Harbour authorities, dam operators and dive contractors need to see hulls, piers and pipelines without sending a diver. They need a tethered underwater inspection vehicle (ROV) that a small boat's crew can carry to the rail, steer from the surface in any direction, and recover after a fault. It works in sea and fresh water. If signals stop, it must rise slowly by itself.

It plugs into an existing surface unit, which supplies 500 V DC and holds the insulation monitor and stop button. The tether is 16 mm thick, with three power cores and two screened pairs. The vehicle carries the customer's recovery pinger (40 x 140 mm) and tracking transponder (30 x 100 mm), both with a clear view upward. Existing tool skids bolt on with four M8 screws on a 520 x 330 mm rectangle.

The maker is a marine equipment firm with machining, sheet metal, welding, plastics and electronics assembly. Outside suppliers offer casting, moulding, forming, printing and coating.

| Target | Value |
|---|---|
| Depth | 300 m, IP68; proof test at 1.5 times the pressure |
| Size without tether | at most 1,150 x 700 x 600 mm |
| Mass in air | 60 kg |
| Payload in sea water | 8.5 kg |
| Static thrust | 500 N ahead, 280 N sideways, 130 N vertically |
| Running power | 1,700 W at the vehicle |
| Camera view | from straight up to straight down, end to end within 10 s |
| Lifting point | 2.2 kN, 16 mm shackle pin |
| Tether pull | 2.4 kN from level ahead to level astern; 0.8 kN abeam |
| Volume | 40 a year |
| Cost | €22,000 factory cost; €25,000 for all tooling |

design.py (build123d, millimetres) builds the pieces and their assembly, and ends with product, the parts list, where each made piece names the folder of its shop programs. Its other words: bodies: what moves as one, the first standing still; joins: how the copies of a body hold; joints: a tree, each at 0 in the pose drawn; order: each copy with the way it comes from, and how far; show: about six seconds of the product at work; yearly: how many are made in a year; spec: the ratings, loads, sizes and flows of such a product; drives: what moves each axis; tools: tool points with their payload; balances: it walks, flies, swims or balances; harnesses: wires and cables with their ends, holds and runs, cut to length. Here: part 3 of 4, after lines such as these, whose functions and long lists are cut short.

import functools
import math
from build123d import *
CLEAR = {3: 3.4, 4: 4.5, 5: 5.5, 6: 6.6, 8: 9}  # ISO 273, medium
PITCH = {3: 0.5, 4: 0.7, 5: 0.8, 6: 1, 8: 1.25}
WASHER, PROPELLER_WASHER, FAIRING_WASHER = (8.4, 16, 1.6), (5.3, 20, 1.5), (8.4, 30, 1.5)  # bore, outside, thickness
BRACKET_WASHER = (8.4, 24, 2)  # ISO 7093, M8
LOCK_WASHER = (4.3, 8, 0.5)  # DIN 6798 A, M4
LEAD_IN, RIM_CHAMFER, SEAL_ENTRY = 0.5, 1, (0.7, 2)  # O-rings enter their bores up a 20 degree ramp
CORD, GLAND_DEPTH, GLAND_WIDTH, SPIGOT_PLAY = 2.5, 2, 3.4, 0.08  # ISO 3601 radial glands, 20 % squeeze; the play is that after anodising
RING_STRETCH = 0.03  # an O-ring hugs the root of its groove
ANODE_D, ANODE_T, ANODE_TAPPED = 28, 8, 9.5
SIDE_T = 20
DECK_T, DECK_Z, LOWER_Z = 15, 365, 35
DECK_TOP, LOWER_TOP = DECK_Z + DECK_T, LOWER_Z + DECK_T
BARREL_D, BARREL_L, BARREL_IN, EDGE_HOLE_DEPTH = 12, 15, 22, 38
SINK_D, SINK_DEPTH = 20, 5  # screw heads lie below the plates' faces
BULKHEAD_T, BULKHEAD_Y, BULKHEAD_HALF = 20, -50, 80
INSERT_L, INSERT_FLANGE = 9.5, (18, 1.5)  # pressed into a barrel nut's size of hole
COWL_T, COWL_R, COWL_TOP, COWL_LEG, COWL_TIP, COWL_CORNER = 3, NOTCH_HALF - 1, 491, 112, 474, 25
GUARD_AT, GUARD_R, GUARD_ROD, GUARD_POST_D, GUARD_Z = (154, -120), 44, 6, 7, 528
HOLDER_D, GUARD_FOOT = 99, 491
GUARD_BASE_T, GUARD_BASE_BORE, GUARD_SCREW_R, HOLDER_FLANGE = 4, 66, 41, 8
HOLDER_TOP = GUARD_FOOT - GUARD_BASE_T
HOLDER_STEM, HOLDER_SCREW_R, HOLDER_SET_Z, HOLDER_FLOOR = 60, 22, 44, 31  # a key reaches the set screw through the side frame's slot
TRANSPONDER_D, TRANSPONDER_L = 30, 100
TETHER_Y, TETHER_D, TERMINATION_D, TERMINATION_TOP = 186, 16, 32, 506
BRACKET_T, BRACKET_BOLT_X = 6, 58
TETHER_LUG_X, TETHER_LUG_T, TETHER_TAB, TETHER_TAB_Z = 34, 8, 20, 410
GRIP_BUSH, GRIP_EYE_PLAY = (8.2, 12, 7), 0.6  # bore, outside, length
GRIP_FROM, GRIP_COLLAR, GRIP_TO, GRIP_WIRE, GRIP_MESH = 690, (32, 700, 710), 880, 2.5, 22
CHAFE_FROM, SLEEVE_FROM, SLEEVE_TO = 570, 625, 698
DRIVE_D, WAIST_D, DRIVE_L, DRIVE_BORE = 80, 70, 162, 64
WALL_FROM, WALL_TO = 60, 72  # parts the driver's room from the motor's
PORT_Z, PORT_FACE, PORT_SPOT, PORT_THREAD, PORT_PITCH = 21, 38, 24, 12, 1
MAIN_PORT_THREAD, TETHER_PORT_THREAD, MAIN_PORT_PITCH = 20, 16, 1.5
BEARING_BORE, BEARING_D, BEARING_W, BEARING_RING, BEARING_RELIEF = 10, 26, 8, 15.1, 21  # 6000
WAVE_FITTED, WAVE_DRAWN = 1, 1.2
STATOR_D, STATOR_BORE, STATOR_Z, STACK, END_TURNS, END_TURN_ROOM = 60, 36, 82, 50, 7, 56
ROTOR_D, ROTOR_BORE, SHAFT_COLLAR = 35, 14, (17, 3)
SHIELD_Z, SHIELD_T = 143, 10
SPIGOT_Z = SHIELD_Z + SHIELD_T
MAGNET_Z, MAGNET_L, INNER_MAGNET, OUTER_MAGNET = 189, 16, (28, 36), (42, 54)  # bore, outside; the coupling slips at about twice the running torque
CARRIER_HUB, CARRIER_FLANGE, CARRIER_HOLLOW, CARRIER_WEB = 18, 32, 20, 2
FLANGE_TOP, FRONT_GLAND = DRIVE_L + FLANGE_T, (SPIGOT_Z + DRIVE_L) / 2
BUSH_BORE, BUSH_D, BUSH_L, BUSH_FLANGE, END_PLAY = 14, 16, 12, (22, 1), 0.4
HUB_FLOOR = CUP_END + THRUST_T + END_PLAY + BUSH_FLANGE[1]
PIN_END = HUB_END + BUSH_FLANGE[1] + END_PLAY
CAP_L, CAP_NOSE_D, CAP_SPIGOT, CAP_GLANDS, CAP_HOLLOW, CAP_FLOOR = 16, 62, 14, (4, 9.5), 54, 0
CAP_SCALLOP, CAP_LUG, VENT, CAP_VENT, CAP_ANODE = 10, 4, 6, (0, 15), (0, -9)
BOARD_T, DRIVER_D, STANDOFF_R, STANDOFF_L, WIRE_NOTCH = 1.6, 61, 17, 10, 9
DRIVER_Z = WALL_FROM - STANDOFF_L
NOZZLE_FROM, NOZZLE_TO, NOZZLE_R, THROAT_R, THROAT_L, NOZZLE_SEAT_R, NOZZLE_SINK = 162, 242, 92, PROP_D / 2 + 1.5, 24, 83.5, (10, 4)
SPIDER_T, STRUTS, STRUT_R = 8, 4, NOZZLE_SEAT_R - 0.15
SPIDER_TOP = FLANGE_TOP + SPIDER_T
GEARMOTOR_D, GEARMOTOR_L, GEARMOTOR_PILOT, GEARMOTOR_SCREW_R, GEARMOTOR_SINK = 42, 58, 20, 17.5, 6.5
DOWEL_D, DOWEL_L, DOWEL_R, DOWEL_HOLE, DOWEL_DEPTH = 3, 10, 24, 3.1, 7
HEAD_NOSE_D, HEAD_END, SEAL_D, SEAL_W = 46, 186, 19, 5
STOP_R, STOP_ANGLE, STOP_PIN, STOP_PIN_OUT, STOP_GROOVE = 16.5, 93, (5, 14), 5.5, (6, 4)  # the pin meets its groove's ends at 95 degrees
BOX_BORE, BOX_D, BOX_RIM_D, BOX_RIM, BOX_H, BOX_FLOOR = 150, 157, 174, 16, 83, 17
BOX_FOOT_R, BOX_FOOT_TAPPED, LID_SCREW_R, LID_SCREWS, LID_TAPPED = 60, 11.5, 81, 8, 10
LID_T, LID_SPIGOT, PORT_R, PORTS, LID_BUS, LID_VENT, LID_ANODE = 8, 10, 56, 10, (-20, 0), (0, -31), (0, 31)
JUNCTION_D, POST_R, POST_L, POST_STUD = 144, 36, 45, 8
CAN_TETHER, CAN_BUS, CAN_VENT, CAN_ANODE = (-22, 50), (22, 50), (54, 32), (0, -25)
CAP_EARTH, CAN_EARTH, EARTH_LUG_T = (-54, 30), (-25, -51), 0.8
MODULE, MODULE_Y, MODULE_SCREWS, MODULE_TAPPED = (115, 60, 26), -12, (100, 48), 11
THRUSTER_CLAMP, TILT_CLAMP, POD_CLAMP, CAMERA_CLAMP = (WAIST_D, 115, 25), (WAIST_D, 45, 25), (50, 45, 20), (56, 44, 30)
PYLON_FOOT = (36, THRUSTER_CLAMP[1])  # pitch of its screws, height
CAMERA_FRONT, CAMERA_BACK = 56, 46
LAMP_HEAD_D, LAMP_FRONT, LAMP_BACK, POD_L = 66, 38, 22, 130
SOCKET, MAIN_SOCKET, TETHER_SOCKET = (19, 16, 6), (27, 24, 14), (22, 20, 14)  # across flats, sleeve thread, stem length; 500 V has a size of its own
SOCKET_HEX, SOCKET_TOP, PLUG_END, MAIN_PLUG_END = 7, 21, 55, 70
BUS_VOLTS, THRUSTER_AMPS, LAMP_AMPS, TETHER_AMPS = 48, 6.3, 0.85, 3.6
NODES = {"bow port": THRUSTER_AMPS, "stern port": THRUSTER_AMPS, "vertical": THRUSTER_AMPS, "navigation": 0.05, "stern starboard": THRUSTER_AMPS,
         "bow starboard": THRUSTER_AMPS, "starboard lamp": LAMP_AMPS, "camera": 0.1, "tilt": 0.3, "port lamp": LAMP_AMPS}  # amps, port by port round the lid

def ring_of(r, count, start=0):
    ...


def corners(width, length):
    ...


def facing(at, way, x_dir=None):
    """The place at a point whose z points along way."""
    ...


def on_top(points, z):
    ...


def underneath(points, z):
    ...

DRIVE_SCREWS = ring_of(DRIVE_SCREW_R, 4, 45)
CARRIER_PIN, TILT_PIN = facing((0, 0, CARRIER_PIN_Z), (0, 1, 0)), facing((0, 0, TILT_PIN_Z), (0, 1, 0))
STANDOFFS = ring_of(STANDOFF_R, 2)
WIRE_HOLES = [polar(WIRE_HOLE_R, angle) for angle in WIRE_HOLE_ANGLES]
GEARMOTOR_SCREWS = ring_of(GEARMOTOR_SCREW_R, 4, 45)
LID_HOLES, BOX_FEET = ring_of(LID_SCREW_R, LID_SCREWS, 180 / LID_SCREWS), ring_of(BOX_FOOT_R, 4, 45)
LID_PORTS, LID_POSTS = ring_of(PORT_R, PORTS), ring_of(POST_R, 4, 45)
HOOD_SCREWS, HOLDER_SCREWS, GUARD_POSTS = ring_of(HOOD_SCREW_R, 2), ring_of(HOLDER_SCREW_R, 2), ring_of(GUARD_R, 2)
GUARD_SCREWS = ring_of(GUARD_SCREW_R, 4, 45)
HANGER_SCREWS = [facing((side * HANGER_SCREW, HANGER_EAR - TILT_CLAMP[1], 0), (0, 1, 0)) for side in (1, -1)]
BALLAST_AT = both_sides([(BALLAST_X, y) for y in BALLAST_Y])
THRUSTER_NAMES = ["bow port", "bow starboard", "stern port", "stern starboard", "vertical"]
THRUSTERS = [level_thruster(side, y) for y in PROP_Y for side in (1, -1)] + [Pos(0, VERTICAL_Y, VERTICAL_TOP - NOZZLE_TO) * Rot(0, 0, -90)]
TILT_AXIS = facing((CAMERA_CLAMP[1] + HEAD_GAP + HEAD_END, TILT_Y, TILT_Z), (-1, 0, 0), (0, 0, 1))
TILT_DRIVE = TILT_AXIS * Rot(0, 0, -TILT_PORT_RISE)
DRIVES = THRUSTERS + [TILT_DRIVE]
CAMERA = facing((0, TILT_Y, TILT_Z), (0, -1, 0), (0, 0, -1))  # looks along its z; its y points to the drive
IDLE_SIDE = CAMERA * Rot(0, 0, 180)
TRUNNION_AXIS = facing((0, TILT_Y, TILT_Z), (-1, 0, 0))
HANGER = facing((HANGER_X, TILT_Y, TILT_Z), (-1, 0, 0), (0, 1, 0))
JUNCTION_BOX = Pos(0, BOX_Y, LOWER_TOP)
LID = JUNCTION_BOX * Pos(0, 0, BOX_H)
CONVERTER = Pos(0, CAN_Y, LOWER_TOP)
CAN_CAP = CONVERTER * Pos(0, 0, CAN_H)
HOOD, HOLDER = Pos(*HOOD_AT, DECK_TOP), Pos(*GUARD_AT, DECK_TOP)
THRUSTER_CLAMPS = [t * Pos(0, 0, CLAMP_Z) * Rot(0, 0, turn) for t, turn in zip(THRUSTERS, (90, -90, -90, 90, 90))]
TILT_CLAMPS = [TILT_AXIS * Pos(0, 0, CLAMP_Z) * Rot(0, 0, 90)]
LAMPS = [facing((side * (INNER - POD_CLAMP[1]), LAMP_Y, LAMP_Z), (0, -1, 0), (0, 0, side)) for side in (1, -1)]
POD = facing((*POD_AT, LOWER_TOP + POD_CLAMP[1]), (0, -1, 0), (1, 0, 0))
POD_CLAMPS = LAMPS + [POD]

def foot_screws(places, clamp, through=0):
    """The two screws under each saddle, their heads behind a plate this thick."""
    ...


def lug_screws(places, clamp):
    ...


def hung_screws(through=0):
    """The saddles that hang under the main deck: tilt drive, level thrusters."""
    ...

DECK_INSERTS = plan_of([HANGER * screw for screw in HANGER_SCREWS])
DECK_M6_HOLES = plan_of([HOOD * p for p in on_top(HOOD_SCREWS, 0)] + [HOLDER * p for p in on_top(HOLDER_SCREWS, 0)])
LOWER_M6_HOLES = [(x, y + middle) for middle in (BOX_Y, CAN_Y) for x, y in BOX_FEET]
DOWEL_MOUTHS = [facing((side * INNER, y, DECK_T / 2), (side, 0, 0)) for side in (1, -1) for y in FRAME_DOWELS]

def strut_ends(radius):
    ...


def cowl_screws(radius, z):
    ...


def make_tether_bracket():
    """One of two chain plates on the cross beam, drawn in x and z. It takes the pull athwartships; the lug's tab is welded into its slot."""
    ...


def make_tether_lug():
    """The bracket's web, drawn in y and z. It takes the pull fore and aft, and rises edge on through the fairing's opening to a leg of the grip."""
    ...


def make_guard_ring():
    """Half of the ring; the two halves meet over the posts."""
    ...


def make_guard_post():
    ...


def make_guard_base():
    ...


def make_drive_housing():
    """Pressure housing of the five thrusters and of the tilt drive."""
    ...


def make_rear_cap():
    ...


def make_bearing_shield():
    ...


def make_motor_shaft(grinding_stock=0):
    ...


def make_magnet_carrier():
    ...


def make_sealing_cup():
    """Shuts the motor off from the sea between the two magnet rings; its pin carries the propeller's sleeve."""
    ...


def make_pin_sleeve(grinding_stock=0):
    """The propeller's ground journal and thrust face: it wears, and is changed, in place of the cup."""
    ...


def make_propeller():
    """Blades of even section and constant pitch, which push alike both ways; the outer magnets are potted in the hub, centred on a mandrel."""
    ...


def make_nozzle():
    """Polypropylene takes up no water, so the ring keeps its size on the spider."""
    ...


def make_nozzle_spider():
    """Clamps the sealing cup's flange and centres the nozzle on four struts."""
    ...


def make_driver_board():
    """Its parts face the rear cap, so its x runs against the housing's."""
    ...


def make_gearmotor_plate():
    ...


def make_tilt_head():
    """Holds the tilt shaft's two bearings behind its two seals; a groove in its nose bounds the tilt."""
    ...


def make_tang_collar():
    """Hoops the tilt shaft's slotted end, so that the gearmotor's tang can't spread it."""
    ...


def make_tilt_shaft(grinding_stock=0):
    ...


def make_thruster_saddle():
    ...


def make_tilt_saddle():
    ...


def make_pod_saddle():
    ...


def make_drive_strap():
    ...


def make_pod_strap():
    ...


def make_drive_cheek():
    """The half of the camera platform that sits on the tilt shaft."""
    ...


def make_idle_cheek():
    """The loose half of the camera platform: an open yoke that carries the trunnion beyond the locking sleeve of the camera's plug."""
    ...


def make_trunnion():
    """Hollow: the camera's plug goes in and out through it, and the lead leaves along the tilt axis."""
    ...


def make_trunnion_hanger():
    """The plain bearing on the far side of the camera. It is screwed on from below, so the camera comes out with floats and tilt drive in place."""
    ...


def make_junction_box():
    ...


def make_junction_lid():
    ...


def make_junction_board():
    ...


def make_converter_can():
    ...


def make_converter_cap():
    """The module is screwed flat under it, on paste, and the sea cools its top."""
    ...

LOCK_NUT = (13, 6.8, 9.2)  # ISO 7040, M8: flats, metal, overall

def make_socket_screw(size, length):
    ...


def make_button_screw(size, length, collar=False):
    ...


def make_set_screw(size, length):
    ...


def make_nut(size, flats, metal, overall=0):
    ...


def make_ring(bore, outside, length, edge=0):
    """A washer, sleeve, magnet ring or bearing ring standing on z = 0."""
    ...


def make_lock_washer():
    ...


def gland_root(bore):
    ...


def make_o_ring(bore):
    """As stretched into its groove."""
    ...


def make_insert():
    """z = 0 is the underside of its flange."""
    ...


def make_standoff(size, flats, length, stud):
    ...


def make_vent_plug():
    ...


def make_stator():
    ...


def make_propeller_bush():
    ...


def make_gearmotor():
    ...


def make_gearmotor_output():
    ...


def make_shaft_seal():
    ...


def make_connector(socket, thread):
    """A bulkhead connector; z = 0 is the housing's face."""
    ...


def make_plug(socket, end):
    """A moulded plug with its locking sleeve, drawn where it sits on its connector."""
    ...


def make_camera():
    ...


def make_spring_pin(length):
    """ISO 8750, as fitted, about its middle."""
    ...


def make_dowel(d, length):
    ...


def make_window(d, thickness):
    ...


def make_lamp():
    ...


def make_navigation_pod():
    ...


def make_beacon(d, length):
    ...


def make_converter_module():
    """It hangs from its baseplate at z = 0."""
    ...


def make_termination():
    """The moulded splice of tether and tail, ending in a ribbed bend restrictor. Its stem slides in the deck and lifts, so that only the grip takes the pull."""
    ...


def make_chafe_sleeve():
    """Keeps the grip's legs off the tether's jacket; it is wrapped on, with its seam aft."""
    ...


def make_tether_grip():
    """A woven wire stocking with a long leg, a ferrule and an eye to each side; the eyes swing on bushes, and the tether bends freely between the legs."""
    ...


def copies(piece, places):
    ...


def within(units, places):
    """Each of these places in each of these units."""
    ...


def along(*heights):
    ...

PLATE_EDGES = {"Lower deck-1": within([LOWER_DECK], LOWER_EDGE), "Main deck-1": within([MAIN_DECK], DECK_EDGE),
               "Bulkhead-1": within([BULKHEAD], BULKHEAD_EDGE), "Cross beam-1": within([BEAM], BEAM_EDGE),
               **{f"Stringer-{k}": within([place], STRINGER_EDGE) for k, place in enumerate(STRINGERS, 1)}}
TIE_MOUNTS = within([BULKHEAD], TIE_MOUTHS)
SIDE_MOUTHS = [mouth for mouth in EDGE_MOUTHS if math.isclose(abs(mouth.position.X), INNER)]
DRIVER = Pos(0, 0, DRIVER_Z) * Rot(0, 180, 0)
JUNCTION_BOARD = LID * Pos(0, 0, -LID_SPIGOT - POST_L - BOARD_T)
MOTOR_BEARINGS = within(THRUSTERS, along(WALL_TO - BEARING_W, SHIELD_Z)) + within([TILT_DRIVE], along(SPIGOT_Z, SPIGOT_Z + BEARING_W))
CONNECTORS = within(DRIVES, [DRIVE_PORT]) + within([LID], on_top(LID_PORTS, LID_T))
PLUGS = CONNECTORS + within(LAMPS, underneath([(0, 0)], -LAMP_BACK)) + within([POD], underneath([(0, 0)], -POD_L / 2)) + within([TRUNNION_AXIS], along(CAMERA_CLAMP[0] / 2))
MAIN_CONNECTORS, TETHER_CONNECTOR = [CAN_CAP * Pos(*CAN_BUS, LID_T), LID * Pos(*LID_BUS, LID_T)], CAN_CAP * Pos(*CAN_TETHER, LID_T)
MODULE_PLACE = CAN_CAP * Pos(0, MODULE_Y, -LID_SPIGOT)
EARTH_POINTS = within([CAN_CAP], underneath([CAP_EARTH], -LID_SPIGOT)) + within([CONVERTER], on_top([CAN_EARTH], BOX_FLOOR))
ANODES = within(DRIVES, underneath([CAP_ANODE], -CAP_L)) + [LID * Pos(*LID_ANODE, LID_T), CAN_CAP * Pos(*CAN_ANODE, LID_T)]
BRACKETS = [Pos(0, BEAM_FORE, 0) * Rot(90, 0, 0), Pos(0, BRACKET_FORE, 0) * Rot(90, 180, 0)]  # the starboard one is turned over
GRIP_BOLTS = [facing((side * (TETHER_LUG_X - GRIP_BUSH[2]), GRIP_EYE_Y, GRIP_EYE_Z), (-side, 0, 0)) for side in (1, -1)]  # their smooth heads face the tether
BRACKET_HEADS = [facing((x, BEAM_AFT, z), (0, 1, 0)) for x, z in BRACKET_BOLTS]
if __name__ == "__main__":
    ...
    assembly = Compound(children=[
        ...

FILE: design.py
        HOLDER * Pos(0, 0, HOLDER_FLOOR) * make_beacon(TRANSPONDER_D, TRANSPONDER_L),  # Transponder-1
        HOLDER * facing((TRANSPONDER_D / 2 + 16, 0, HOLDER_SET_Z), (1, 0, 0)) * make_set_screw(6, 16),  # Transponder set screw-1
        Pos(*GUARD_AT, HOLDER_TOP) * make_guard_base(),  # Guard base-1
        *copies(make_guard_post(), within([Pos(GUARD_AT)], on_top(GUARD_POSTS, GUARD_FOOT))),  # Guard post
        *copies(make_guard_ring(), [Pos(*GUARD_AT, GUARD_Z) * Rot(0, 0, turn) for turn in (0, 180)]),  # Guard ring
        *copies(make_socket_screw(4, 12), within([Pos(GUARD_AT)], underneath(GUARD_SCREWS, HOLDER_TOP - HOLDER_FLANGE))),  # Guard screw
        *copies(make_button_screw(6, 30, True), underneath(DECK_M6_HOLES, DECK_Z)),  # Fitting screw
        *copies(make_tether_bracket(), BRACKETS),  # Tether bracket
        *copies(make_tether_lug(), [facing((x, 0, 0), (1, 0, 0), (0, 1, 0)) for x in (TETHER_LUG_X, -TETHER_LUG_X - TETHER_LUG_T)]),  # Tether lug
        *copies(make_ring(*BRACKET_WASHER), BRACKET_HEADS),  # Bracket washer
        *copies(make_button_screw(8, 40, True), within(BRACKET_HEADS, along(BRACKET_WASHER[2]))),  # Bracket screw
        *copies(make_nut(8, *LOCK_NUT), within(BRACKET_HEADS, underneath([(0, 0)], -BULKHEAD_T - BRACKET_T)) + within(GRIP_BOLTS, underneath([(0, 0)], -GRIP_BUSH[2] - TETHER_LUG_T))),  # Bracket nut
        Pos(0, TETHER_Y, DECK_TOP) * make_termination(),  # Tether termination-1
        Pos(0, TETHER_Y, 0) * make_tether_grip(),  # Tether grip-1
        Pos(0, TETHER_Y, 0) * make_chafe_sleeve(),  # Chafe sleeve-1
        Pos(0, TETHER_Y, SLEEVE_FROM) * make_ring(TETHER_D + 2 * GRIP_WIRE, TETHER_D + 2 * GRIP_WIRE + 4, SLEEVE_TO - SLEEVE_FROM),  # Grip sleeve-1
        *copies(make_ring(*GRIP_BUSH), within(GRIP_BOLTS, along(-GRIP_BUSH[2]))),  # Grip bush
        *copies(make_button_screw(8, 25, True), GRIP_BOLTS),  # Grip bolt

        *copies(make_drive_housing(), DRIVES),  # Drive housing
        *copies(make_rear_cap(), DRIVES),  # Rear cap
        *copies(make_o_ring(DRIVE_BORE), within(DRIVES, along(*CAP_GLANDS, FRONT_GLAND))),  # Drive O-ring
        *copies(make_socket_screw(4, 12), within(DRIVES, underneath(DRIVE_SCREWS, -CAP_LUG)) + within([TILT_DRIVE], on_top(DRIVE_SCREWS, FLANGE_TOP))),  # Cap screw
        *copies(make_vent_plug(), within(DRIVES, underneath([CAP_VENT], -CAP_L)) + [LID * Pos(*LID_VENT, LID_T), CAN_CAP * Pos(*CAN_VENT, LID_T)]),  # Vent plug
        *copies(make_ring(CLEAR[5], ANODE_D, ANODE_T, LEAD_IN), ANODES),  # Anode
        *copies(make_socket_screw(5, 16), within(ANODES, along(ANODE_T))),  # Anode screw
        *copies(make_standoff(3, 5.5, STANDOFF_L, 6), within(DRIVES, underneath(STANDOFFS, WALL_FROM))),  # Driver standoff
        *copies(make_driver_board(), within(DRIVES, [DRIVER])),  # Driver board
        *copies(make_socket_screw(3, 6), within(DRIVES, underneath(STANDOFFS, DRIVER_Z - BOARD_T))),  # Driver screw
        *copies(make_connector(SOCKET, PORT_THREAD), CONNECTORS),  # Bulkhead connector
        *copies(make_plug(SOCKET, PLUG_END), PLUGS),  # Lead plug
        *copies(make_ring(BEARING_BORE, BEARING_RING, BEARING_W), MOTOR_BEARINGS),  # Bearing inner ring
        *copies(make_ring(BEARING_RING + 0.1, BEARING_D, BEARING_W, 0.3), MOTOR_BEARINGS),  # Bearing outer ring

        *copies(make_stator(), within(THRUSTERS, along(STATOR_Z))),  # Stator

        *copies(make_ring(ROTOR_BORE, ROTOR_D, STACK, LEAD_IN), within(THRUSTERS, along(STATOR_Z))),  # Rotor
        *copies(make_motor_shaft(), THRUSTERS),  # Motor shaft
        *copies(make_ring(BEARING_RELIEF, BEARING_D - 0.4, WAVE_DRAWN), within(THRUSTERS, along(WALL_TO - BEARING_W - WAVE_FITTED))),  # Wave washer
        *copies(make_bearing_shield(), THRUSTERS),  # Bearing shield
        *copies(make_magnet_carrier(), THRUSTERS),  # Magnet carrier
        *copies(make_spring_pin(CARRIER_HUB), within(THRUSTERS, [CARRIER_PIN])),  # Carrier pin
        *copies(make_ring(*INNER_MAGNET, MAGNET_L, LEAD_IN), within(THRUSTERS, along(MAGNET_Z))),  # Inner magnet
        *copies(make_sealing_cup(), THRUSTERS),  # Sealing cup
        *copies(make_pin_sleeve(), THRUSTERS),  # Pin sleeve
        *copies(make_ring(*OUTER_MAGNET, MAGNET_L, LEAD_IN), within(THRUSTERS, along(MAGNET_Z))),  # Outer magnet
        *copies(make_propeller(), THRUSTERS),  # Propeller
        *copies(make_propeller_bush(), within(THRUSTERS, along(HUB_FLOOR - BUSH_FLANGE[1]) + underneath([(0, 0)], PIN_END - END_PLAY))),  # Propeller bush
        *copies(make_ring(*PROPELLER_WASHER), within(THRUSTERS, along(PIN_END))),  # Propeller washer
        *copies(make_socket_screw(5, 10), within(THRUSTERS, along(PIN_END + PROPELLER_WASHER[2]))),  # Propeller screw
        *copies(make_nozzle(), THRUSTERS),  # Nozzle
        *copies(make_socket_screw(4, 20), within(THRUSTERS, on_top(DRIVE_SCREWS, SPIDER_TOP))),  # Spider screw
        *copies(make_nozzle_spider(), THRUSTERS),  # Nozzle spider
        *copies(make_button_screw(4, 12, True), within(THRUSTERS, strut_ends(NOZZLE_R - NOZZLE_SINK[1]))),  # Nozzle screw

        TILT_DRIVE * Pos(0, 0, SHIELD_Z) * make_gearmotor(),  # Tilt gearmotor-1
        TILT_AXIS * Pos(0, 0, SHIELD_Z) * make_gearmotor_output(),  # Gearmotor output-1
        TILT_DRIVE * make_gearmotor_plate(),  # Gearmotor plate-1
        *copies(make_socket_screw(3, 10), within([TILT_DRIVE], on_top(GEARMOTOR_SCREWS, SHIELD_Z + SHIELD_T / 2))),  # Gearmotor screw
        TILT_DRIVE * make_tilt_head(),  # Tilt head-1
        TILT_DRIVE * Pos(DOWEL_R, 0, SPIGOT_Z - 4) * make_dowel(DOWEL_D, DOWEL_L),  # Dowel-1
        TILT_AXIS * make_tilt_shaft(),  # Tilt shaft-1
        TILT_DRIVE * make_tang_collar(),  # Tang collar-1
        *copies(make_shaft_seal(), within([TILT_DRIVE], along(HEAD_END - 2 * SEAL_W, HEAD_END - SEAL_W))),  # Shaft seal
        CAMERA * make_drive_cheek(),  # Drive cheek-1
        CAMERA * facing((STOP_R, CAMERA_CLAMP[1] + STOP_PIN_OUT, 0), (0, -1, 0)) * make_dowel(*STOP_PIN),  # Stop pin-1
        TILT_AXIS * TILT_PIN * make_spring_pin(CAMERA_CLAMP[2]),  # Cheek pin-1
        IDLE_SIDE * make_idle_cheek(),  # Idle cheek-1
        *copies(make_socket_screw(6, 25), lug_screws([IDLE_SIDE], CAMERA_CLAMP)),  # Cheek screw
        TRUNNION_AXIS * make_trunnion(),  # Trunnion-1
        HANGER * make_trunnion_hanger(),  # Trunnion hanger-1
        *copies(make_insert(), on_top(DECK_INSERTS, DECK_TOP - SINK_DEPTH)),  # Deck insert
        *copies(make_button_screw(8, 25, True), within([HANGER], HANGER_SCREWS)),  # Hanger screw
        CAMERA * make_camera(),  # Camera-1
        CAMERA * Pos(0, 0, CAMERA_FRONT - 8) * make_window(CAMERA_CLAMP[0] - 8, 6),  # Camera port-1
        *copies(make_lamp(), LAMPS),  # Lamp
        *copies(make_window(LAMP_HEAD_D - 12, 6), within(LAMPS, along(LAMP_FRONT - 8))),  # Lamp lens
        POD * make_navigation_pod(),  # Navigation pod-1

        JUNCTION_BOX * make_junction_box(),  # Junction box-1
        *copies(make_button_screw(6, 25, True), underneath(LOWER_M6_HOLES, LOWER_Z)),  # Box screw
        LID * make_junction_lid(),  # Junction lid-1
        *copies(make_o_ring(BOX_BORE), within([LID, CAN_CAP], along(-LID_SPIGOT / 2))),  # Lid O-ring
        *copies(make_socket_screw(5, 16), within([LID, CAN_CAP], on_top(LID_HOLES, LID_T))),  # Lid screw
        *copies(make_standoff(4, 7, POST_L, POST_STUD), within([LID], underneath(LID_POSTS, -LID_SPIGOT))),  # Junction standoff
        JUNCTION_BOARD * make_junction_board(),  # Junction board-1
        *copies(make_socket_screw(4, 8), within([JUNCTION_BOARD], underneath(LID_POSTS, 0))),  # Junction board screw
        CONVERTER * make_converter_can(),  # Converter can-1
        CAN_CAP * make_converter_cap(),  # Converter cap-1
        *copies(make_lock_washer(), EARTH_POINTS),  # Earth lock washer
        *copies(make_socket_screw(4, 8), within(EARTH_POINTS, along(LOCK_WASHER[2] + EARTH_LUG_T))),  # Earth screw
        MODULE_PLACE * make_converter_module(),  # Converter module-1
        *copies(make_socket_screw(4, 35), within([MODULE_PLACE], underneath(corners(*MODULE_SCREWS), -MODULE[2]))),  # Module screw
        *copies(make_connector(MAIN_SOCKET, MAIN_PORT_THREAD), MAIN_CONNECTORS),  # Main connector
        *copies(make_plug(MAIN_SOCKET, MAIN_PLUG_END), MAIN_CONNECTORS),  # Main plug
        TETHER_CONNECTOR * make_connector(TETHER_SOCKET, TETHER_PORT_THREAD),  # Tether connector-1
        TETHER_CONNECTOR * make_plug(TETHER_SOCKET, PLUG_END),  # Tether plug-1

        *copies(make_thruster_saddle(), THRUSTER_CLAMPS),  # Thruster saddle
        *copies(make_tilt_saddle(), TILT_CLAMPS),  # Tilt saddle
        *copies(make_pod_saddle(), POD_CLAMPS),  # Pod saddle
        *copies(make_drive_strap(), THRUSTER_CLAMPS + TILT_CLAMPS),  # Drive strap
        *copies(make_pod_strap(), POD_CLAMPS),  # Pod strap
        *copies(make_socket_screw(6, 30), lug_screws(THRUSTER_CLAMPS + TILT_CLAMPS, THRUSTER_CLAMP) + lug_screws(POD_CLAMPS, POD_CLAMP)),  # Strap screw
        *copies(make_button_screw(8, 35, True), foot_screws(LAMPS, POD_CLAMP, SIDE_T - SINK_DEPTH) + foot_screws([POD], POD_CLAMP, DECK_T)),  # Saddle screw
        *copies(make_button_screw(8, 40, True), foot_screws(THRUSTER_CLAMPS[4:], PYLON_FOOT, BULKHEAD_T)),  # Long saddle screw
        *copies(make_button_screw(8, 30, True), hung_screws(DECK_T - SINK_DEPTH)),  # Deck screw
    ])


# ================================================================ Pieces
NATURAL_PP, BLACK_PLASTIC, ANODISED, STAINLESS = "#ddd6c2 plastic", "black plastic", "black anodised", "stainless steel"
ALUMINIUM, SS316, ACETAL = "aluminium 6061-T6", "stainless steel 316", "acetal (POM)"


def made(material, finish, *names):
    return {name: {"folder": name.lower().replace(" ", "_"), "material": material, "finish": finish} for name in names}


def bought(name, material, finish, grams, *threads):
    return {"bought": name, "material": material, "finish": finish, "grams": grams, **({"threads": list(threads)} if threads else {})}


def thread(male, d, start, end, pitch=None, at=(0, 0)):
    return {"male": male, "d": d, "pitch": pitch or PITCH[d], "from": [*at, start], "to": [*at, end]}


def collar_screw(size, length):
    grams = round(8e-3 * math.pi / 4 * size ** 2 * (length + 1.3 * size))
    return bought(f"flanged button head screw M{size}x{length} A4, ISO 7380-2", SS316, STAINLESS, grams, thread(True, size, 0, -length))


def standoff(size, length, stud, grams):
    return bought(f"hexagon standoff M{size}x{length}, male-female", "brass", "brass", grams, thread(True, size, 0, -stud), thread(False, size, length, length - 2 * size - 1))


def o_ring(bore):
    return {"bought": f"ORING {round(gland_root(bore) / (1 + RING_STRETCH))}x{CORD}", "material": "rubber NBR"}


def sleeve_thread(male, socket, face=0, way=1):
    return thread(male, socket[1], face + way * SOCKET_TOP, face + way * (SOCKET_HEX + (0 if male else 2)), 1.5)


MOTOR = "frameless brushless motor 60 x 50, 48 V 300 W, 1.8 N m at 1400 rpm, with Hall sensors"
GEARMOTOR = "DC servo gear motor 42 mm, 48 V 6 W, 353:1, with slip clutch, tang shaft and output potentiometer"
CAMERA_UNIT = "subsea wide-angle colour camera, 48 V 4 W, 300 m, isolating video balun, side socket"
LAMP_UNIT = "subsea LED lamp 3200 lm, 48 V 40 W, RS485 dimming, 300 m"

PIECES = {
    **made("PP", NATURAL_PP, "Port side frame", "Starboard side frame", "Main deck", "Lower deck", "Bulkhead", "Cross beam", "Stringer"),
    **made("PP", "#f0d6b8 plastic", "Beacon hood"),
    **made("PP", BLACK_PLASTIC, "Transponder holder"),
    **made("ASA", "#ffc400 plastic", "Fairing"),
    **made("ASA", "#241e16 plastic", "Bow cowl"),
    **made("foam", "#d8281e paint", "Port float", "Starboard float"),
    **made(SS316, STAINLESS, "Lift plate", "Lift lug", "Motor shaft", "Tilt shaft", "Tang collar", "Trunnion", "Pin sleeve"),
    **made(SS316, "black paint", "Guard ring", "Guard post", "Guard base"),
    **made("duplex stainless steel 1.4462", "black paint", "Tether bracket", "Tether lug"),
    # Threads and the seats of anodes and closing screws are masked, so that the screws bond each housing's parts to its anode;
    # so are the seats of stator, bearings, shaft seals, pins, tilt shaft and trunnion. O-ring bores, spigots and grooves keep their coat
    **made(ALUMINIUM, ANODISED, "Drive housing", "Rear cap", "Nozzle spider", "Tilt head", "Drive cheek", "Idle cheek", "Junction box", "Junction lid", "Converter can", "Converter cap"),
    **made(ALUMINIUM, "aluminium", "Bearing shield", "Gearmotor plate"),
    **made("free-cutting steel 11SMnPb30", "nickel", "Magnet carrier"),
    **made("titanium grade 2", "titanium", "Sealing cup"),
    **made("PP", "#1c1c1e plastic", "Nozzle"),
    **made("PA12", "#3a3a3e plastic", "Propeller"),
    **made("PA12", BLACK_PLASTIC, "Thruster duct"),
    **made(ACETAL, BLACK_PLASTIC, "Pillar", "Thruster saddle", "Tilt saddle", "Pod saddle", "Drive strap", "Pod strap", "Trunnion hanger"),
    **made("FR4", "red plastic", "Driver board"),
    **made("FR4", "green plastic", "Junction board"),
    "Stator": bought(MOTOR, "steel", "copper", 680),
    "Rotor": bought(MOTOR, "steel", "steel", 300),
    "Inner magnet": bought(f"neodymium ring magnet 36 x 28 x {MAGNET_L}, N35H, eight poles", "neodymium magnet", "nickel", 48),
    "Outer magnet": bought(f"neodymium ring magnet 54 x 42 x {MAGNET_L}, N35H, eight poles, steel backed and epoxy sealed", "neodymium magnet", "dark grey paint", 109),
    "Bearing inner ring": {"bought": "BEARING 6000"},
    "Bearing outer ring": {"bought": "BEARING 6000"},
    "Wave washer": {**bought("wave spring washer 25.6 x 21 for bearing 6000", "spring steel", "steel", 1), "flexible": True},  # drawn without its waves
    "Propeller bush": bought("flanged plain bearing 14 x 16 x 12, flange 22 x 1, acetal with PTFE and no fibres, water lubricated", ACETAL, "grey plastic", 1.1),
    "Tilt gearmotor": bought(GEARMOTOR, "steel", "steel", 330, *[thread(False, 3, 0, -7, at=at) for at in GEARMOTOR_SCREWS]),
    "Gearmotor output": bought(GEARMOTOR, "steel", "steel", 8),
    "Shaft seal": bought("rotary shaft seal 10 x 19 x 5, 50 bar", "rubber NBR", "black rubber", 1.5),
    "Camera": bought(CAMERA_UNIT, ALUMINIUM, ANODISED, 400,
                     {**sleeve_thread(True, SOCKET), "from": [0, -CAMERA_CLAMP[0] / 2 - SOCKET_TOP, 0], "to": [0, -CAMERA_CLAMP[0] / 2 - SOCKET_HEX, 0]}),
    "Camera port": bought(CAMERA_UNIT, "acrylic", "clear", 13),
    "Lamp": bought(LAMP_UNIT, ALUMINIUM, ANODISED, 300, sleeve_thread(True, SOCKET, -LAMP_BACK, -1)),
    "Lamp lens": bought(LAMP_UNIT, "glass", "white plastic", 34),
    "Navigation pod": bought("subsea navigation sensor: compass, rate gyro, pitch, roll and depth, 48 V 2 W, RS485", ALUMINIUM, ANODISED, 600, sleeve_thread(True, SOCKET, -POD_L / 2, -1)),
    "Recovery beacon": bought("self-contained acoustic recovery pinger, 40 x 140", ACETAL, BLACK_PLASTIC, 290),
    "Transponder": bought("self-contained USBL tracking transponder, 30 x 100", ACETAL, "#a89888 plastic", 150),
    "Converter module": bought("isolated DC-DC converter module, 500 V to 48 V, 2400 W, baseplate cooled, with input fuse, 40 A slow output fuse, thermal cut-out and bleed resistor",
                               ALUMINIUM, "dark grey plastic", 520),
    # Connectors and vent plugs seal on an O-ring in their own face, which isn't drawn
    "Bulkhead connector": bought("subsea bulkhead connector M12x1, 4 pins 10 A, with face seal and pigtail", SS316, STAINLESS, 35,
                                 thread(True, PORT_THREAD, 0, -SOCKET[2], PORT_PITCH), sleeve_thread(True, SOCKET)),
    "Main connector": bought("keyed subsea bulkhead connector M20x1.5, 2 pins 60 A and 5 signal pins, with face seal and pigtail", SS316, STAINLESS, 100,
                             thread(True, MAIN_PORT_THREAD, 0, -MAIN_SOCKET[2], MAIN_PORT_PITCH), sleeve_thread(True, MAIN_SOCKET)),
    "Tether connector": bought("keyed subsea bulkhead connector M16x1.5, 3 pins 600 V 10 A and 5 signal pins, with face seal and pigtail", SS316, STAINLESS, 65,
                               thread(True, TETHER_PORT_THREAD, 0, -TETHER_SOCKET[2], MAIN_PORT_PITCH), sleeve_thread(True, TETHER_SOCKET)),
    "Lead plug": bought("moulded subsea plug with locking sleeve, 4 pins 10 A", ACETAL, BLACK_PLASTIC, 25, sleeve_thread(False, SOCKET)),
    "Main plug": bought("keyed moulded subsea plug with locking sleeve, 2 pins 60 A and 5 signal pins", ACETAL, BLACK_PLASTIC, 70, sleeve_thread(False, MAIN_SOCKET)),
    "Tether plug": bought("keyed moulded subsea plug with locking sleeve, 3 pins 600 V 10 A and 5 signal pins", ACETAL, "red plastic", 40, sleeve_thread(False, TETHER_SOCKET)),
    "Tether termination": bought("moulded polyurethane tether termination, 600 V, with bend restrictor and no metal outside", "TPU", BLACK_PLASTIC, 190),
    "Tether grip": bought("woven lace-up cable grip for 16 mm, double eye on long legs, 10 kN", SS316, "#2e2618 paint", 200),
    "Grip bush": bought("spacer bush 8.2 x 12 x 7, A4", SS316, STAINLESS, 3.4),
    "Chafe sleeve": bought("wrap-around braided polyester sleeve for 16 mm", "fabric", "#2e2618 plastic", 8),
    "Anode": bought("zinc disc anode 28 x 8", "zinc", "zinc", 34),
    "Carrier pin": bought("coiled spring pin 3x18, ISO 8750", "stainless spring steel 301", STAINLESS, 0.7),
    "Cheek pin": bought("coiled spring pin 3x30 A4, ISO 8750", SS316, STAINLESS, 1.2),
    "Grip sleeve": bought("self-adhesive PVC tape 19 mm, wound on", "PVC", "#b98a1c plastic", 12),
    "Tie mount": bought("screw-on cable tie mount 22 x 16", "PA6", BLACK_PLASTIC, 2.5),
    "Ballast": bought("coated lead trim weight 1.2 kg", "lead", "grey paint", 1200),
    "Drive O-ring": o_ring(DRIVE_BORE),
    "Lid O-ring": o_ring(BOX_BORE),
    "Vent plug": bought("sealing screw plug M6 with face seal", SS316, STAINLESS, 5, thread(True, VENT, 0, -7)),
    "Barrel nut": bought("barrel nut M8, 12 x 15, A4", SS316, STAINLESS, 9, thread(False, 8, BARREL_D / 2, -BARREL_D / 2)),
    "Deck insert": bought("flanged press-in insert M8, 12 x 11, knurled, A4", SS316, STAINLESS, 7, thread(False, 8, INSERT_FLANGE[1], -INSERT_L)),
    "Driver standoff": standoff(3, STANDOFF_L, 6, 2),
    "Junction standoff": standoff(4, POST_L, POST_STUD, 16),
    "Frame screw": collar_screw(8, 45),
    "Bulkhead screw": collar_screw(8, 40),
    "Ballast screw": collar_screw(8, 50),
    "Long saddle screw": collar_screw(8, 40),
    "Saddle screw": collar_screw(8, 35),
    "Deck screw": collar_screw(8, 30),
    "Fitting screw": collar_screw(6, 30),
    "Box screw": collar_screw(6, 25),
    "Stringer screw": collar_screw(8, 50),
    "Bracket screw": collar_screw(8, 40),
    "Grip bolt": collar_screw(8, 25),
    "Hanger screw": collar_screw(8, 25),
    "Nozzle screw": collar_screw(4, 12),
    "Bracket washer": bought("large washer M8 x 24 A4, ISO 7093", SS316, STAINLESS, 6.3),
    "Fairing washer": bought("penny washer M8 x 30 A4", SS316, STAINLESS, 8),
    "Earth lock washer": bought("serrated lock washer M4 A4, DIN 6798 A", SS316, STAINLESS, 0.15),
    "Propeller washer": bought("penny washer M5 x 20 A4", SS316, STAINLESS, 3.5),
    **{name: {"bought": standard, "material": SS316, "finish": STAINLESS} for name, standard in {
        "Cap screw": "ISO4762 M4x12", "Spider screw": "ISO4762 M4x20", "Guard screw": "ISO4762 M4x12", "Driver screw": "ISO4762 M3x6",
        "Propeller screw": "ISO4762 M5x10", "Gearmotor screw": "ISO4762 M3x10", "Cheek screw": "ISO4762 M6x25", "Strap screw": "ISO4762 M6x30",
        "Lid screw": "ISO4762 M5x16", "Junction board screw": "ISO4762 M4x8", "Anode screw": "ISO4762 M5x16", "Module screw": "ISO4762 M4x35",
        "Fairing screw": "ISO7380 M8x25", "Earth screw": "ISO4762 M4x8", "Pillar stud": "ISO4017 M8x45", "Stud nut": "ISO4032 M8", "Stud washer": "ISO7089 M8",
        "Stop pin": "ISO2338 5x14", "Frame dowel": "ISO2338 8x30", "Duct screw": "TAPPING 4.2x16", "Tie mount screw": "TAPPING 4.2x16",
        "Transponder set screw": "ISO4026 M6x16", "Ballast nut": "ISO7040 M8", "Lift nut": "ISO7040 M8", "Bracket nut": "ISO7040 M8",
        "Ballast washer": "ISO7089 M8", "Dowel": "ISO2338 3x10", "Cowl screw": "TAPPING 4.2x16"}.items()},
}


# ================================================================ Joins, bodies and order
X, Y, Z = Vector(1, 0, 0), Vector(0, 1, 0), Vector(0, 0, 1)
TILT = len(DRIVES)  # the tilt drive's number among the drive units
CAMERA_PLUG = f"Lead plug-{len(PLUGS)}"
BARREL_PLATES = {f"Barrel nut-{k}": plate for k, plate in enumerate((plate for plate, mouths in PLATE_EDGES.items() for _ in mouths), 1)}


def point(place, x=0, y=0, z=0):
    return [round(v, 3) for v in (place * Pos(x, y, z)).position]


def heading(place, way=Z):
    return Vector([round(v, 6) for v in (place * Pos(way)).position - place.position])


def some(name, first, last):
    return [f"{name}-{k}" for k in range(first, last + 1)]


def share(name, unit, count):
    """The copies that belong to one of several like units."""
    return some(name, (unit - 1) * count + 1, unit * count)


def put(what, way=None, travel=60):
    return {"put": [what] if isinstance(what, str) else what, **({"from": list(way), "travel": travel} if way is not None else {})}


def group(name, *steps_):
    return {"group": name, "steps": list(steps_)}


def thruster_joins(n):
    return [[f"Stator-{n}", f"Drive housing-{n}", "glue"], [f"Rotor-{n}", f"Motor shaft-{n}", "glue"],
            *[[ring, f"Motor shaft-{n}", "press"] for ring in share("Bearing inner ring", n, 2)],
            [f"Bearing outer ring-{2 * n - 1}", f"Drive housing-{n}", "glue"], [f"Bearing outer ring-{2 * n}", f"Bearing shield-{n}", "glue"],  # bonded under preload
            [f"Inner magnet-{n}", f"Magnet carrier-{n}", "glue"], [f"Outer magnet-{n}", f"Inner magnet-{n}", "magnet"],
            [f"Outer magnet-{n}", f"Propeller-{n}", "glue"], *[[bush, f"Propeller-{n}", "press"] for bush in share("Propeller bush", n, 2)],
            [f"Carrier pin-{n}", f"Magnet carrier-{n}", "press"], [f"Carrier pin-{n}", f"Motor shaft-{n}", "press"],
            [f"Propeller screw-{n}", f"Sealing cup-{n}", "glue"], [f"Pin sleeve-{n}", f"Sealing cup-{n}", "glue"]]  # threadlocker


def bearing(k):
    return [f"Bearing inner ring-{k}", f"Bearing outer ring-{k}"]


def anode_on(n, way):
    return [put(f"Anode-{n}", way, 30), put(f"Anode screw-{n}", way, 30)]


def close_drive(n):
    """Driver, connector and rear cap, alike on all six drive units."""
    axis, side = heading(DRIVES[n - 1]), heading(DRIVES[n - 1], Y)
    rings = share("Drive O-ring", n, 3)
    return [put(share("Driver standoff", n, 2), -axis, 80), put(f"Driver board-{n}", -axis, 70), put(share("Driver screw", n, 2), -axis, 70),
            put(f"Bulkhead connector-{n}", side, 30), put(f"@rear cap {n}", -axis, 40), put(share("Cap screw", n, 4), -axis, 40), put(f"Vent plug-{n}", -axis, 20),
            *anode_on(n, -axis)], \
        group(f"rear cap {n}", put(f"Rear cap-{n}"), put(rings[0], axis, 20), put(rings[1], axis, 20))


def build_thruster(n):
    axis, side = heading(THRUSTERS[n - 1]), heading(THRUSTERS[n - 1], Y)
    closing, cap = close_drive(n)
    return [
        cap,
        group(f"rotor {n}", put(f"Motor shaft-{n}"), put(f"Rotor-{n}", -axis, 80), put(bearing(2 * n - 1), -axis, 20), put(bearing(2 * n), axis, 40)),
        group(f"carrier {n}", put(f"Magnet carrier-{n}"), put(f"Inner magnet-{n}", axis, 40)),
        group(f"cup {n}", put(f"Sealing cup-{n}"), put(f"Drive O-ring-{3 * n}", -axis, 20), put(f"Pin sleeve-{n}", axis, 40)),
        group(f"propeller {n}", put(f"Propeller-{n}"), put(f"Propeller bush-{2 * n - 1}", -axis, 70), put(f"Propeller bush-{2 * n}", axis, 20), put(f"Outer magnet-{n}", -axis, 40)),
        group(f"thruster {n}", put(f"Drive housing-{n}"), put(f"Stator-{n}", axis, 100), put(f"Wave washer-{n}", axis, 110), put(f"@rotor {n}", axis, 110),
              put(f"Bearing shield-{n}", axis, 40), put(f"@carrier {n}", axis, 30), put(f"Carrier pin-{n}", side, 20), put(f"@cup {n}", axis, 70),
              put(f"Nozzle spider-{n}", axis, 80), put(share("Spider screw", n, 4), axis, 80), *closing, put(f"Nozzle-{n}", axis, 80),
              *[put(screw, heading(THRUSTERS[n - 1] * end), 30) for screw, end in zip(share("Nozzle screw", n, STRUTS), strut_ends(NOZZLE_R))],
              put(f"@propeller {n}", axis, 80), put(f"Propeller washer-{n}", axis, 20), put(f"Propeller screw-{n}", axis, 30)),
    ]


def build_camera_tilt():
    closing, cap = close_drive(TILT)
    return [
        cap,
        group("gearmotor", put("Gearmotor plate-1"), put(["Tilt gearmotor-1", "Gearmotor output-1"], X, 30), put(some("Gearmotor screw", 1, 4), -X, 20)),
        group("tilt shaft", put("Tilt shaft-1"), put(bearing(2 * TILT), X, 30), put(bearing(2 * TILT - 1), X, 30), put("Tang collar-1", X, 20)),
        group("tilt head", put("Tilt head-1"), put("Dowel-1", X, 20), put(f"Drive O-ring-{3 * TILT}", X, 20), put("@tilt shaft", X),
              put("Shaft seal-1", -X, 40), put("Shaft seal-2", -X, 40)),
        group("drive cheek", put("Drive cheek-1"), put("Stop pin-1", X, 20)),
        group("idle cheek", put("Idle cheek-1"), put("Trunnion-1", -X, 20)),
        group("camera tilt", put(f"Drive housing-{TILT}"), put("@gearmotor", -X, 90), put("@tilt head", -X, 30), put(share("Cap screw", TILT + 1, 4), -X), *closing,
              put("@drive cheek", -X, 30), put("Cheek pin-1", Y, 40), put(["Camera-1", "Camera port-1"], -X), put("@idle cheek", -X),
              put(some("Cheek screw", 1, 2), -X, 90), put("Trunnion hanger-1", -X, 30)),
    ]


def strap_on(strap_name, number, way):
    """A strap and its two screws."""
    return [put(strap_name, way, 45), put(share("Strap screw", number, 2), way, 40)]


def barrel_nuts(plate, way):
    """Pressed in on the bench, each with its slot along its screw."""
    return put([nut for nut, owner in BARREL_PLATES.items() if owner == plate], way, 30)


SIDE_SCREWS = len(SIDE_MOUTHS)
WEIGHTS = len(BALLAST_AT)
# Each moulded plug comes with its lead, and the termination with the tether, over which the fairing is threaded; here they go on first
ORDER = [
    *[step for n in range(1, 6) for step in build_thruster(n)],
    *build_camera_tilt(),
    group("junction lid", put("Junction lid-1"), put("Lid O-ring-1", -Z, 20), put([*some("Bulkhead connector", TILT + 1, TILT + PORTS), "Main connector-2"], Z, 30),
          put(some("Junction standoff", 1, 4), -Z, 20), put("Junction board-1", -Z, 30), put(some("Junction board screw", 1, 4), -Z, 20)),
    group("junction box", put("Junction box-1"), put("@junction lid", Z, 80), put(some("Lid screw", 1, LID_SCREWS), Z, 30), put("Vent plug-7", Z, 40), *anode_on(7, Z)),
    group("converter chassis", put("Converter cap-1"), put("Lid O-ring-2", -Z, 20), put(["Main connector-1", "Tether connector-1"], Z, 30), put("Earth lock washer-1", -Z, 20),
          put("Earth screw-1", -Z, 20), put("Converter module-1", -Z, 40), put(some("Module screw", 1, 4), -Z, 50)),
    group("converter", put("Converter can-1"), put("Earth lock washer-2", Z), put("Earth screw-2", Z), put("@converter chassis", Z), put(share("Lid screw", 2, LID_SCREWS), Z, 30),
          put("Vent plug-8", Z, 40), *anode_on(8, Z)),
    group("lift fitting", put("Lift plate-1"), put("Lift lug-1", Y, 20)),
    group("bulkhead", put("Bulkhead-1"), barrel_nuts("Bulkhead-1", Y),
          *[put(f"{name}-{k}", heading(place), 30) for k, place in enumerate(TIE_MOUNTS, 1) for name in ("Tie mount", "Tie mount screw")], put("@lift fitting", Y, 30),
          put(some("Bulkhead screw", 1, 4), -Y), put(some("Lift nut", 1, 4), Y, 20), put("Thruster saddle-5", Y, 30), put(some("Long saddle screw", 1, 2), -Y),
          put("@thruster 5", Y, 140), *strap_on("Drive strap-5", 5, Y)),
    group("guard", put("Guard base-1"), put(some("Guard post", 1, 2), Z, 20), put("Guard ring-1", Z, 20), put("Guard ring-2", Z, 20)),
    group("transponder", put("Transponder holder-1"), put("@guard", Z, 20), put(some("Guard screw", 1, 4), -Z, 30), put("Transponder-1", Z, 130), put("Transponder set screw-1", X, 30)),
    group("beacon", put("Beacon hood-1"), put("Recovery beacon-1", -Z, 150)),
    *[group(f"tether anchor {k}", put(f"Tether bracket-{k}"), put(f"Tether lug-{k}", -Y, 20)) for k in (1, 2)],
    *[group(f"stringer {k}", put(f"Stringer-{k}"), barrel_nuts(f"Stringer-{k}", X)) for k in (1, 2)],
    group("cross beam", put("Cross beam-1"), barrel_nuts("Cross beam-1", Y), put("@tether anchor 1", -Y, 20), put("@tether anchor 2", -Y, 20),
          put(some("Bracket washer", 1, 4), Y, 20), put(some("Bracket screw", 1, 4), Y), put(some("Bracket nut", 1, 4), -Y, 40),
          *[step for k in (1, 2) for step in (put(f"@stringer {k}", -Y, 40), put(share("Stringer screw", k, 3)[:2], Y))]),
    group("grip", put("Tether grip-1"), put("Grip bush-1", X, 20), put("Grip bush-2", -X, 20)),
    group("main deck", put("Main deck-1"), barrel_nuts("Main deck-1", Z), put(some("Deck insert", 1, 2), Z, 30), put(some("Frame dowel", 1, 2), X, 30), put(some("Frame dowel", 3, 4), -X, 30),
          put(some("Stud washer", 5, 8), -Z, 20), put(some("Pillar stud", 1, 4), -Z), put(some("Stud washer", 1, 4), Z, 40), put(some("Stud nut", 1, 4), Z, 40),
          put("Bow cowl-1", Z, 30), *[put(f"Cowl screw-{k + 1}", heading(place), 30) for k, place in enumerate(cowl_screws(COWL_R, 0))],
          put("@beacon", Z), put("@transponder", Z), put(some("Fitting screw", 1, 4), -Z), put("@cross beam", -Z, 180), put(some("Bulkhead screw", 7, 8), Z),
          put(["Tilt saddle-1", *some("Thruster saddle", 1, 4)], -Z), put(some("Deck screw", 1, 10), Z),
          put("@camera tilt", -Z, 100), put(some("Hanger screw", 1, 2), -Z), *strap_on(f"Drive strap-{TILT}", TILT, -Z),
          put(f"Lead plug-{TILT}", heading(PLUGS[TILT - 1]), 20), put(CAMERA_PLUG, -X, 70),
          *[step for n in range(1, 5) for step in (put(f"@thruster {n}", -Z, 200), *strap_on(f"Drive strap-{n}", n, -Z))]),
    *[group(f"side {k}", put(f"{hand} side frame-1"), put(f"Pod saddle-{k}", -out, 30), put(share("Saddle screw", k, 2), out),
            put([f"Lamp-{k}", f"Lamp lens-{k}"], -out), *strap_on(f"Pod strap-{k}", TILT + k, -out)) for k, hand, out in ((1, "Port", X), (2, "Starboard", -X))],

    put("Lower deck-1"), barrel_nuts("Lower deck-1", Z),
    put("Pod saddle-3", Z), put(share("Saddle screw", 3, 2), -Z), put("Navigation pod-1", Z), *strap_on("Pod strap-3", TILT + 3, Z),
    put("@junction box", Z, 150), put("@converter", Z, 150), put(some("Box screw", 1, 8), -Z), put([*some("Main plug", 1, 2), *some("Lead plug", TILT + 1, TILT + PORTS)], Z),
    put(some("Ballast", 1, WEIGHTS), Z), put(some("Ballast screw", 1, WEIGHTS), -Z),
    put(some("Ballast washer", 1, WEIGHTS), Z, 30), put(some("Ballast nut", 1, WEIGHTS), Z, 30),
    put("@bulkhead", Z, 220), put(some("Frame screw", SIDE_SCREWS + 1, SIDE_SCREWS + 2), -Z),
    put("@main deck", Z, 400), put(some("Bulkhead screw", 5, 6), Z), put(["Stringer screw-3", "Stringer screw-6"], -Y),
    put("@side 1", X, 120), put(some("Frame screw", 1, SIDE_SCREWS)[::2], X), put("@side 2", -X, 120), put(some("Frame screw", 1, SIDE_SCREWS)[1::2], -X),
    put("Thruster duct-1", Z, 180), put(some("Duct screw", 1, 4), Z, 30),
    put("Tether termination-1", Z, 200), put("Tether plug-1", Z, 25), put("@grip", Z),
    put("Grip bolt-1", -X, 26), put("Bracket nut-5", X, 20), put("Grip bolt-2", X, 26), put("Bracket nut-6", -X, 20),
    *[{"put": [f"Lead plug-{k}"], "path": [list(25 * heading(PLUGS[k - 1])), [0, 0, -75], [side * 200, 0, 0]]} for k, side in ((1, 1), (2, -1))],  # by the side windows
    *[put(f"Lead plug-{k}", heading(place), 25) for k, place in enumerate(PLUGS[2:-1], 3) if not TILT <= k <= TILT + PORTS],
    put(["Port float-1", "Starboard float-1"], Z, 170), put(some("Pillar", 1, 4), Z, 110),
    put("Fairing-1", Z, 450), put(some("Fairing washer", 1, 4), Z, 20), put(some("Fairing screw", 1, 4), Z, 30),
    *[{"put": [name], "in_place": "wound"} for name in ("Chafe sleeve-1", "Grip sleeve-1")],  # the grip is laced round the tether, and the chafe sleeve taped to it
]

# All screws in metal get threadlocker; it is listed only where they turn with a shaft or are rubbed by one
JOINS = [
    *[join for n in range(1, 6) for join in thruster_joins(n)],
    *[[f"Drive housing-{n}", f"Drive strap-{n}", "clamp"] for n in range(1, TILT + 1)],
    ["Lamp-1", "Pod strap-1", "clamp"], ["Lamp-2", "Pod strap-2", "clamp"], ["Navigation pod-1", "Pod strap-3", "clamp"],
    ["Camera-1", "Idle cheek-1", "clamp"], ["Cheek pin-1", "Drive cheek-1", "press"], ["Cheek pin-1", "Tilt shaft-1", "press"],
    *[[nut, plate, "press"] for nut, plate in BARREL_PLATES.items()], *[[dowel, "Main deck-1", "press"] for dowel in some("Frame dowel", 1, len(DOWEL_MOUTHS))],
    *[[insert, "Main deck-1", "press"] for insert in some("Deck insert", 1, 2)],
    ["Tether termination-1", "Main deck-1", "rests"],
    *[[f"Tether lug-{k}", f"Tether bracket-{k}", "weld"] for k in (1, 2)],  # TIG with duplex filler, 4 mm fillets all round
    *[[post, other, "weld"] for post in some("Guard post", 1, 2) for other in ("Guard base-1", "Guard ring-1", "Guard ring-2")],  # TIG
    ["Lift lug-1", "Lift plate-1", "weld"],  # TIG, 5 mm fillets all round
    ["Grip sleeve-1", "Tether grip-1", "glue"], ["Grip sleeve-1", "Chafe sleeve-1", "glue"],
    *[[ring, "Tilt shaft-1", "press"] for ring in share("Bearing inner ring", TILT, 2)],
    ["Shaft seal-1", "Tilt head-1", "press"], ["Shaft seal-2", "Tilt head-1", "press"], ["Dowel-1", "Tilt head-1", "press"], ["Stop pin-1", "Drive cheek-1", "press"],
    ["Trunnion-1", "Idle cheek-1", "glue"], ["Tang collar-1", "Tilt shaft-1", "glue"],  # retaining compound
]

# Propeller and motor have their own bearings, and their magnets slip if the blades jam; they are taken as one body
BODIES = {
    "frame": ["Lower deck-1"],
    **{f"{name} rotor": [f"{piece}-{n}" for piece in ("Motor shaft", "Rotor", "Magnet carrier", "Carrier pin", "Inner magnet", "Outer magnet", "Propeller")]
       + share("Propeller bush", n, 2) + share("Bearing inner ring", n, 2) for n, name in enumerate(THRUSTER_NAMES, 1)},
    "camera": ["Tilt shaft-1", "Tang collar-1", "Stop pin-1", "Gearmotor output-1", *share("Bearing inner ring", TILT, 2), "Drive cheek-1", "Cheek pin-1", "Idle cheek-1",
               *some("Cheek screw", 1, 2), "Trunnion-1", "Camera-1", "Camera port-1", CAMERA_PLUG],
}


# ================================================================ Wiring
# Rails
#   500 V, 3.6 A (4.7 A at most): isolated, from the surface unit, down the tether and its tail to the converter module; the tether earths cap and can.
#   48 V, 34 A (45 A for seconds): from the converter module (50 A, fused at 40 A), by the power lead, to the junction board, which fuses each port (10 A, 2 A)
#   and burns what the thrusters feed back above 53 V (11 A in pulses of 50 ms at most, behind a 3 A slow fuse and a thermal cut-out).
#   12 V, 0.3 A and 3.3 V, 0.1 A at most: made from 48 V on each board, for gate drivers, processor, transceivers and sensors.
#   5 V, 60 mA: isolated, made from 12 V for the line side of each transceiver on the junction board.
# Drivers and inputs
#   Each thruster motor (6.3 A, 8.5 A at most): three half bridges on its driver board, by its motor wires; its Hall sensors by its sensor wires.
#   Tilt gearmotor (0.3 A): two half bridges of the sixth driver board, by its motor wires; its potentiometer by its sensor wires.
#   Driver boards, lamps (0.85 A) and navigation pod: RS485 nodes, each on its own lead from an isolated port of the junction box.
#   Tether data: an isolated RS485 pair, whose reference is the pairs' screen.
#   Camera: its lead carries 48 V and the video pair, which passes up the tether beside the RS485 pair.
#   The vehicle has no brakes and no fans. The stop button and the insulation monitor are in the surface unit: either opens the
#   tether's contactor and so cuts all drives. A node that hears nothing for half a second turns its bridges off.
LEAD_D, CAMERA_LEAD_D, POWER_LEAD_D, TAIL_D = 8, 5.5, 15, 10
NODE_CORES = [("+48V", "red"), ("GND", "black"), ("A", "white"), ("B", "green")]
SIGNAL_CORES = [("A", "white"), ("B", "green"), ("VIDEO_P", "yellow"), ("VIDEO_N", "blue"), ("SCREEN", "grey")]
SENSOR_CORES = [("+3V3", "red"), ("GND", "black"), ("S1", "yellow"), ("S2", "green"), ("S3", "blue")]
PHASE_CORES = [("W", "blue"), ("V", "yellow"), ("U", "red")]
TETHER_CORES = [("+500V", "red", TETHER_AMPS), ("0V", "black", TETHER_AMPS), ("PE", "green-yellow", 0)]
MAIN_PINS = [net for net, _ in NODE_CORES[:2] + SIGNAL_CORES]  # from pin 1 on, alike at both ends of the power lead
TETHER_PINS = [net for net, *_ in TETHER_CORES + SIGNAL_CORES]
BUS_SOCKET_PINS = ["GND", "+48V"]  # XT90
BUS_AMPS, BUS_WIRE, EARTH_WIRE = round(sum(NODES.values())), "AWG8 silicone", "1.5 mm2 PTFE 600 V green-yellow"
MICRO_FIT = {"amps": 8.5, "fitted_in_place": True}  # with AWG18 contacts; the housing goes on after threading


def end(on, by, place, at=(0, 0, 0), out=Z, **more):
    return {"on": on, "by": by, "at": point(place, *at), "out": list(heading(place, out)), **more}


def pigtail(connector, place, socket, pins):
    """Where wires leave a bulkhead connector's stem; pins gives each one's number and its x and y there."""
    middle = [sum(values) / len(pins) for values in zip(*pins.values())]
    return end(connector, "lead", place, (*middle, -socket[2]), -Z, row=list(heading(place, X)), pins={str(k): point(place, x, y, -socket[2]) for k, (x, y) in pins.items()})


def pin_row(pins, cores, y, pitch):
    return {pins.index(net) + 1: ((k - (len(cores) - 1) / 2) * pitch, y) for k, (net, *_) in enumerate(cores)}


def main_pigtail(n, cores, y, pitch):
    return pigtail(f"Main connector-{n}", MAIN_CONNECTORS[n - 1], MAIN_SOCKET, pin_row(MAIN_PINS, cores, y, pitch))


def tether_pigtail(cores, y, pitch):
    return pigtail("Tether connector-1", TETHER_CONNECTOR, TETHER_SOCKET, pin_row(TETHER_PINS, cores, y, pitch))


def port_wires(pins, cores, far, size, amps, far_pins=None):
    """From a connector's pins to the far end's pins of the same nets."""
    far_pins = far_pins or [net for net, *_ in cores]
    return [[net, f"port.{pins.index(net) + 1}", f"{far}.{far_pins.index(net) + 1}", f"{size} {colour}", amps] for net, colour, *_ in cores]


def terminals(x, side=1, by="screw"):
    """Terminals on the converter module's long sides: 500 V and 48 V face their connectors, the earth tab is on the other."""
    return end("Converter module-1", by, MODULE_PLACE, (x, side * MODULE[1] / 2, 6 - MODULE[2]), side * Y, row=list(X), pitch=7.5)


def earth_ring(n, out):
    return end(f"Earth screw-{n}", "ring M4", EARTH_POINTS[n - 1], (0, 0, LOCK_WASHER[2]), out, row=list(heading(EARTH_POINTS[n - 1])))


def node_pigtail(n):
    return pigtail(f"Bulkhead connector-{n}", CONNECTORS[n - 1], SOCKET, dict(enumerate(corners(2, 2), 1)))


def wires(cores, start, finish, size, amps, first=1):
    return [[net, f"{start}.{k}", f"{finish}.{k}", f"{size} PTFE {colour}", amps] for k, (net, colour) in enumerate(cores, first)]


def node_wires(cores, amps):
    return wires(cores[:2], "port", "node", "AWG18", amps) + wires(cores[2:], "port", "node", "AWG24", 0.05, 3)


def harness(name, after, ends, way, wires_, **run):
    """Single wires from one end to another."""
    start, finish = ends
    return {"name": name, "after": after, "ends": ends, "runs": [{"via": [start, *way, finish], **run}], "wires": wires_}


def drive_harnesses(n):
    """Inside a drive unit: the connector's pigtail, and the motor's wires through the wall and the board's notches."""
    place, board, after, tilt = DRIVES[n - 1], f"Driver board-{n}", f"Bulkhead connector-{n}", n == TILT
    motor, face, reach, amps = ("Tilt gearmotor-1", SHIELD_Z - GEARMOTOR_L, 0.6, NODES["tilt"]) if tilt else (f"Stator-{n}", STATOR_Z - END_TURNS, 1, THRUSTER_AMPS)

    def from_motor(name, socket, cores, size, current, hole, spread, length, turn):
        x, y = hole
        pins = {str(k): point(place, reach * x + u, reach * y + v, face) for k, (u, v) in enumerate(ring_of(spread, len(cores)), 1)}
        return harness(name, after, {"motor": end(motor, "lead", place, (reach * x, reach * y, face), -Z, pins=pins), "driver": socket},
                       [length + 12 * tilt, *[point(place, x, y, z) for z in (WALL_TO - 3, DRIVER_Z, turn)]], wires(cores, "motor", "driver", size, current))

    return [harness(f"Drive pigtail {n}", after, {"port": node_pigtail(n), "node": {"board": board, "ref": "J1", **MICRO_FIT}}, [55, point(place, 4, 12, 14)], node_wires(NODE_CORES, amps)),
            from_motor(f"Motor wires {n}", {"board": board, "ref": "J2", **MICRO_FIT}, PHASE_CORES[:2 if tilt else 3], "AWG24" if tilt else "AWG18", amps, WIRE_HOLES[0], 1.1, 80, 26),
            from_motor(f"Sensor wires {n}", {"board": board, "ref": "J3", "fitted_in_place": True}, SENSOR_CORES[:3 if tilt else 5], "AWG28", 0.02, WIRE_HOLES[1], 0.8, 66, 32)]


def port_cores(name, n):
    pair = SIGNAL_CORES[2:4] if name == "camera" else [(f"{net}{n}", colour) for net, colour in NODE_CORES[2:]]
    return [(f"V{n}", "red"), NODE_CORES[1], *pair]


def port_harness(n, name):
    """Inside the junction box, from a port to its socket."""
    socket = {"board": "Junction board-1", "ref": f"J{n}", "keyed": "reaches its own socket only", **MICRO_FIT}
    return harness(f"Port pigtail {n}", "Junction board screw-1", {"port": node_pigtail(TILT + n), "node": socket}, [44], node_wires(port_cores(name, n), NODES[name]))


def through_pairs(name, port, pins, way, other):
    """Data and video pass through the converter by an inline plug pair."""
    joint = {"by": "JST PH 5", "at": point(CAN_CAP, 0, 60, -36), "out": list(way), "row": list(Y), "mates": f"{other}.joint"}
    return harness(name, "Module screw-1", {"port": port, "joint": joint}, [44], port_wires(pins, SIGNAL_CORES, "joint", "AWG24 PTFE 600 V", 0.05), cover="twisted")


def plugged(on, n):
    return end(on, "mould", PLUGS[n - 1], (0, 0, PLUG_END), drawn=f"Lead plug-{n}")


def main_plugged(n):
    return end(f"Main connector-{n}", "mould", MAIN_CONNECTORS[n - 1], (0, 0, MAIN_PLUG_END), drawn=f"Main plug-{n}")
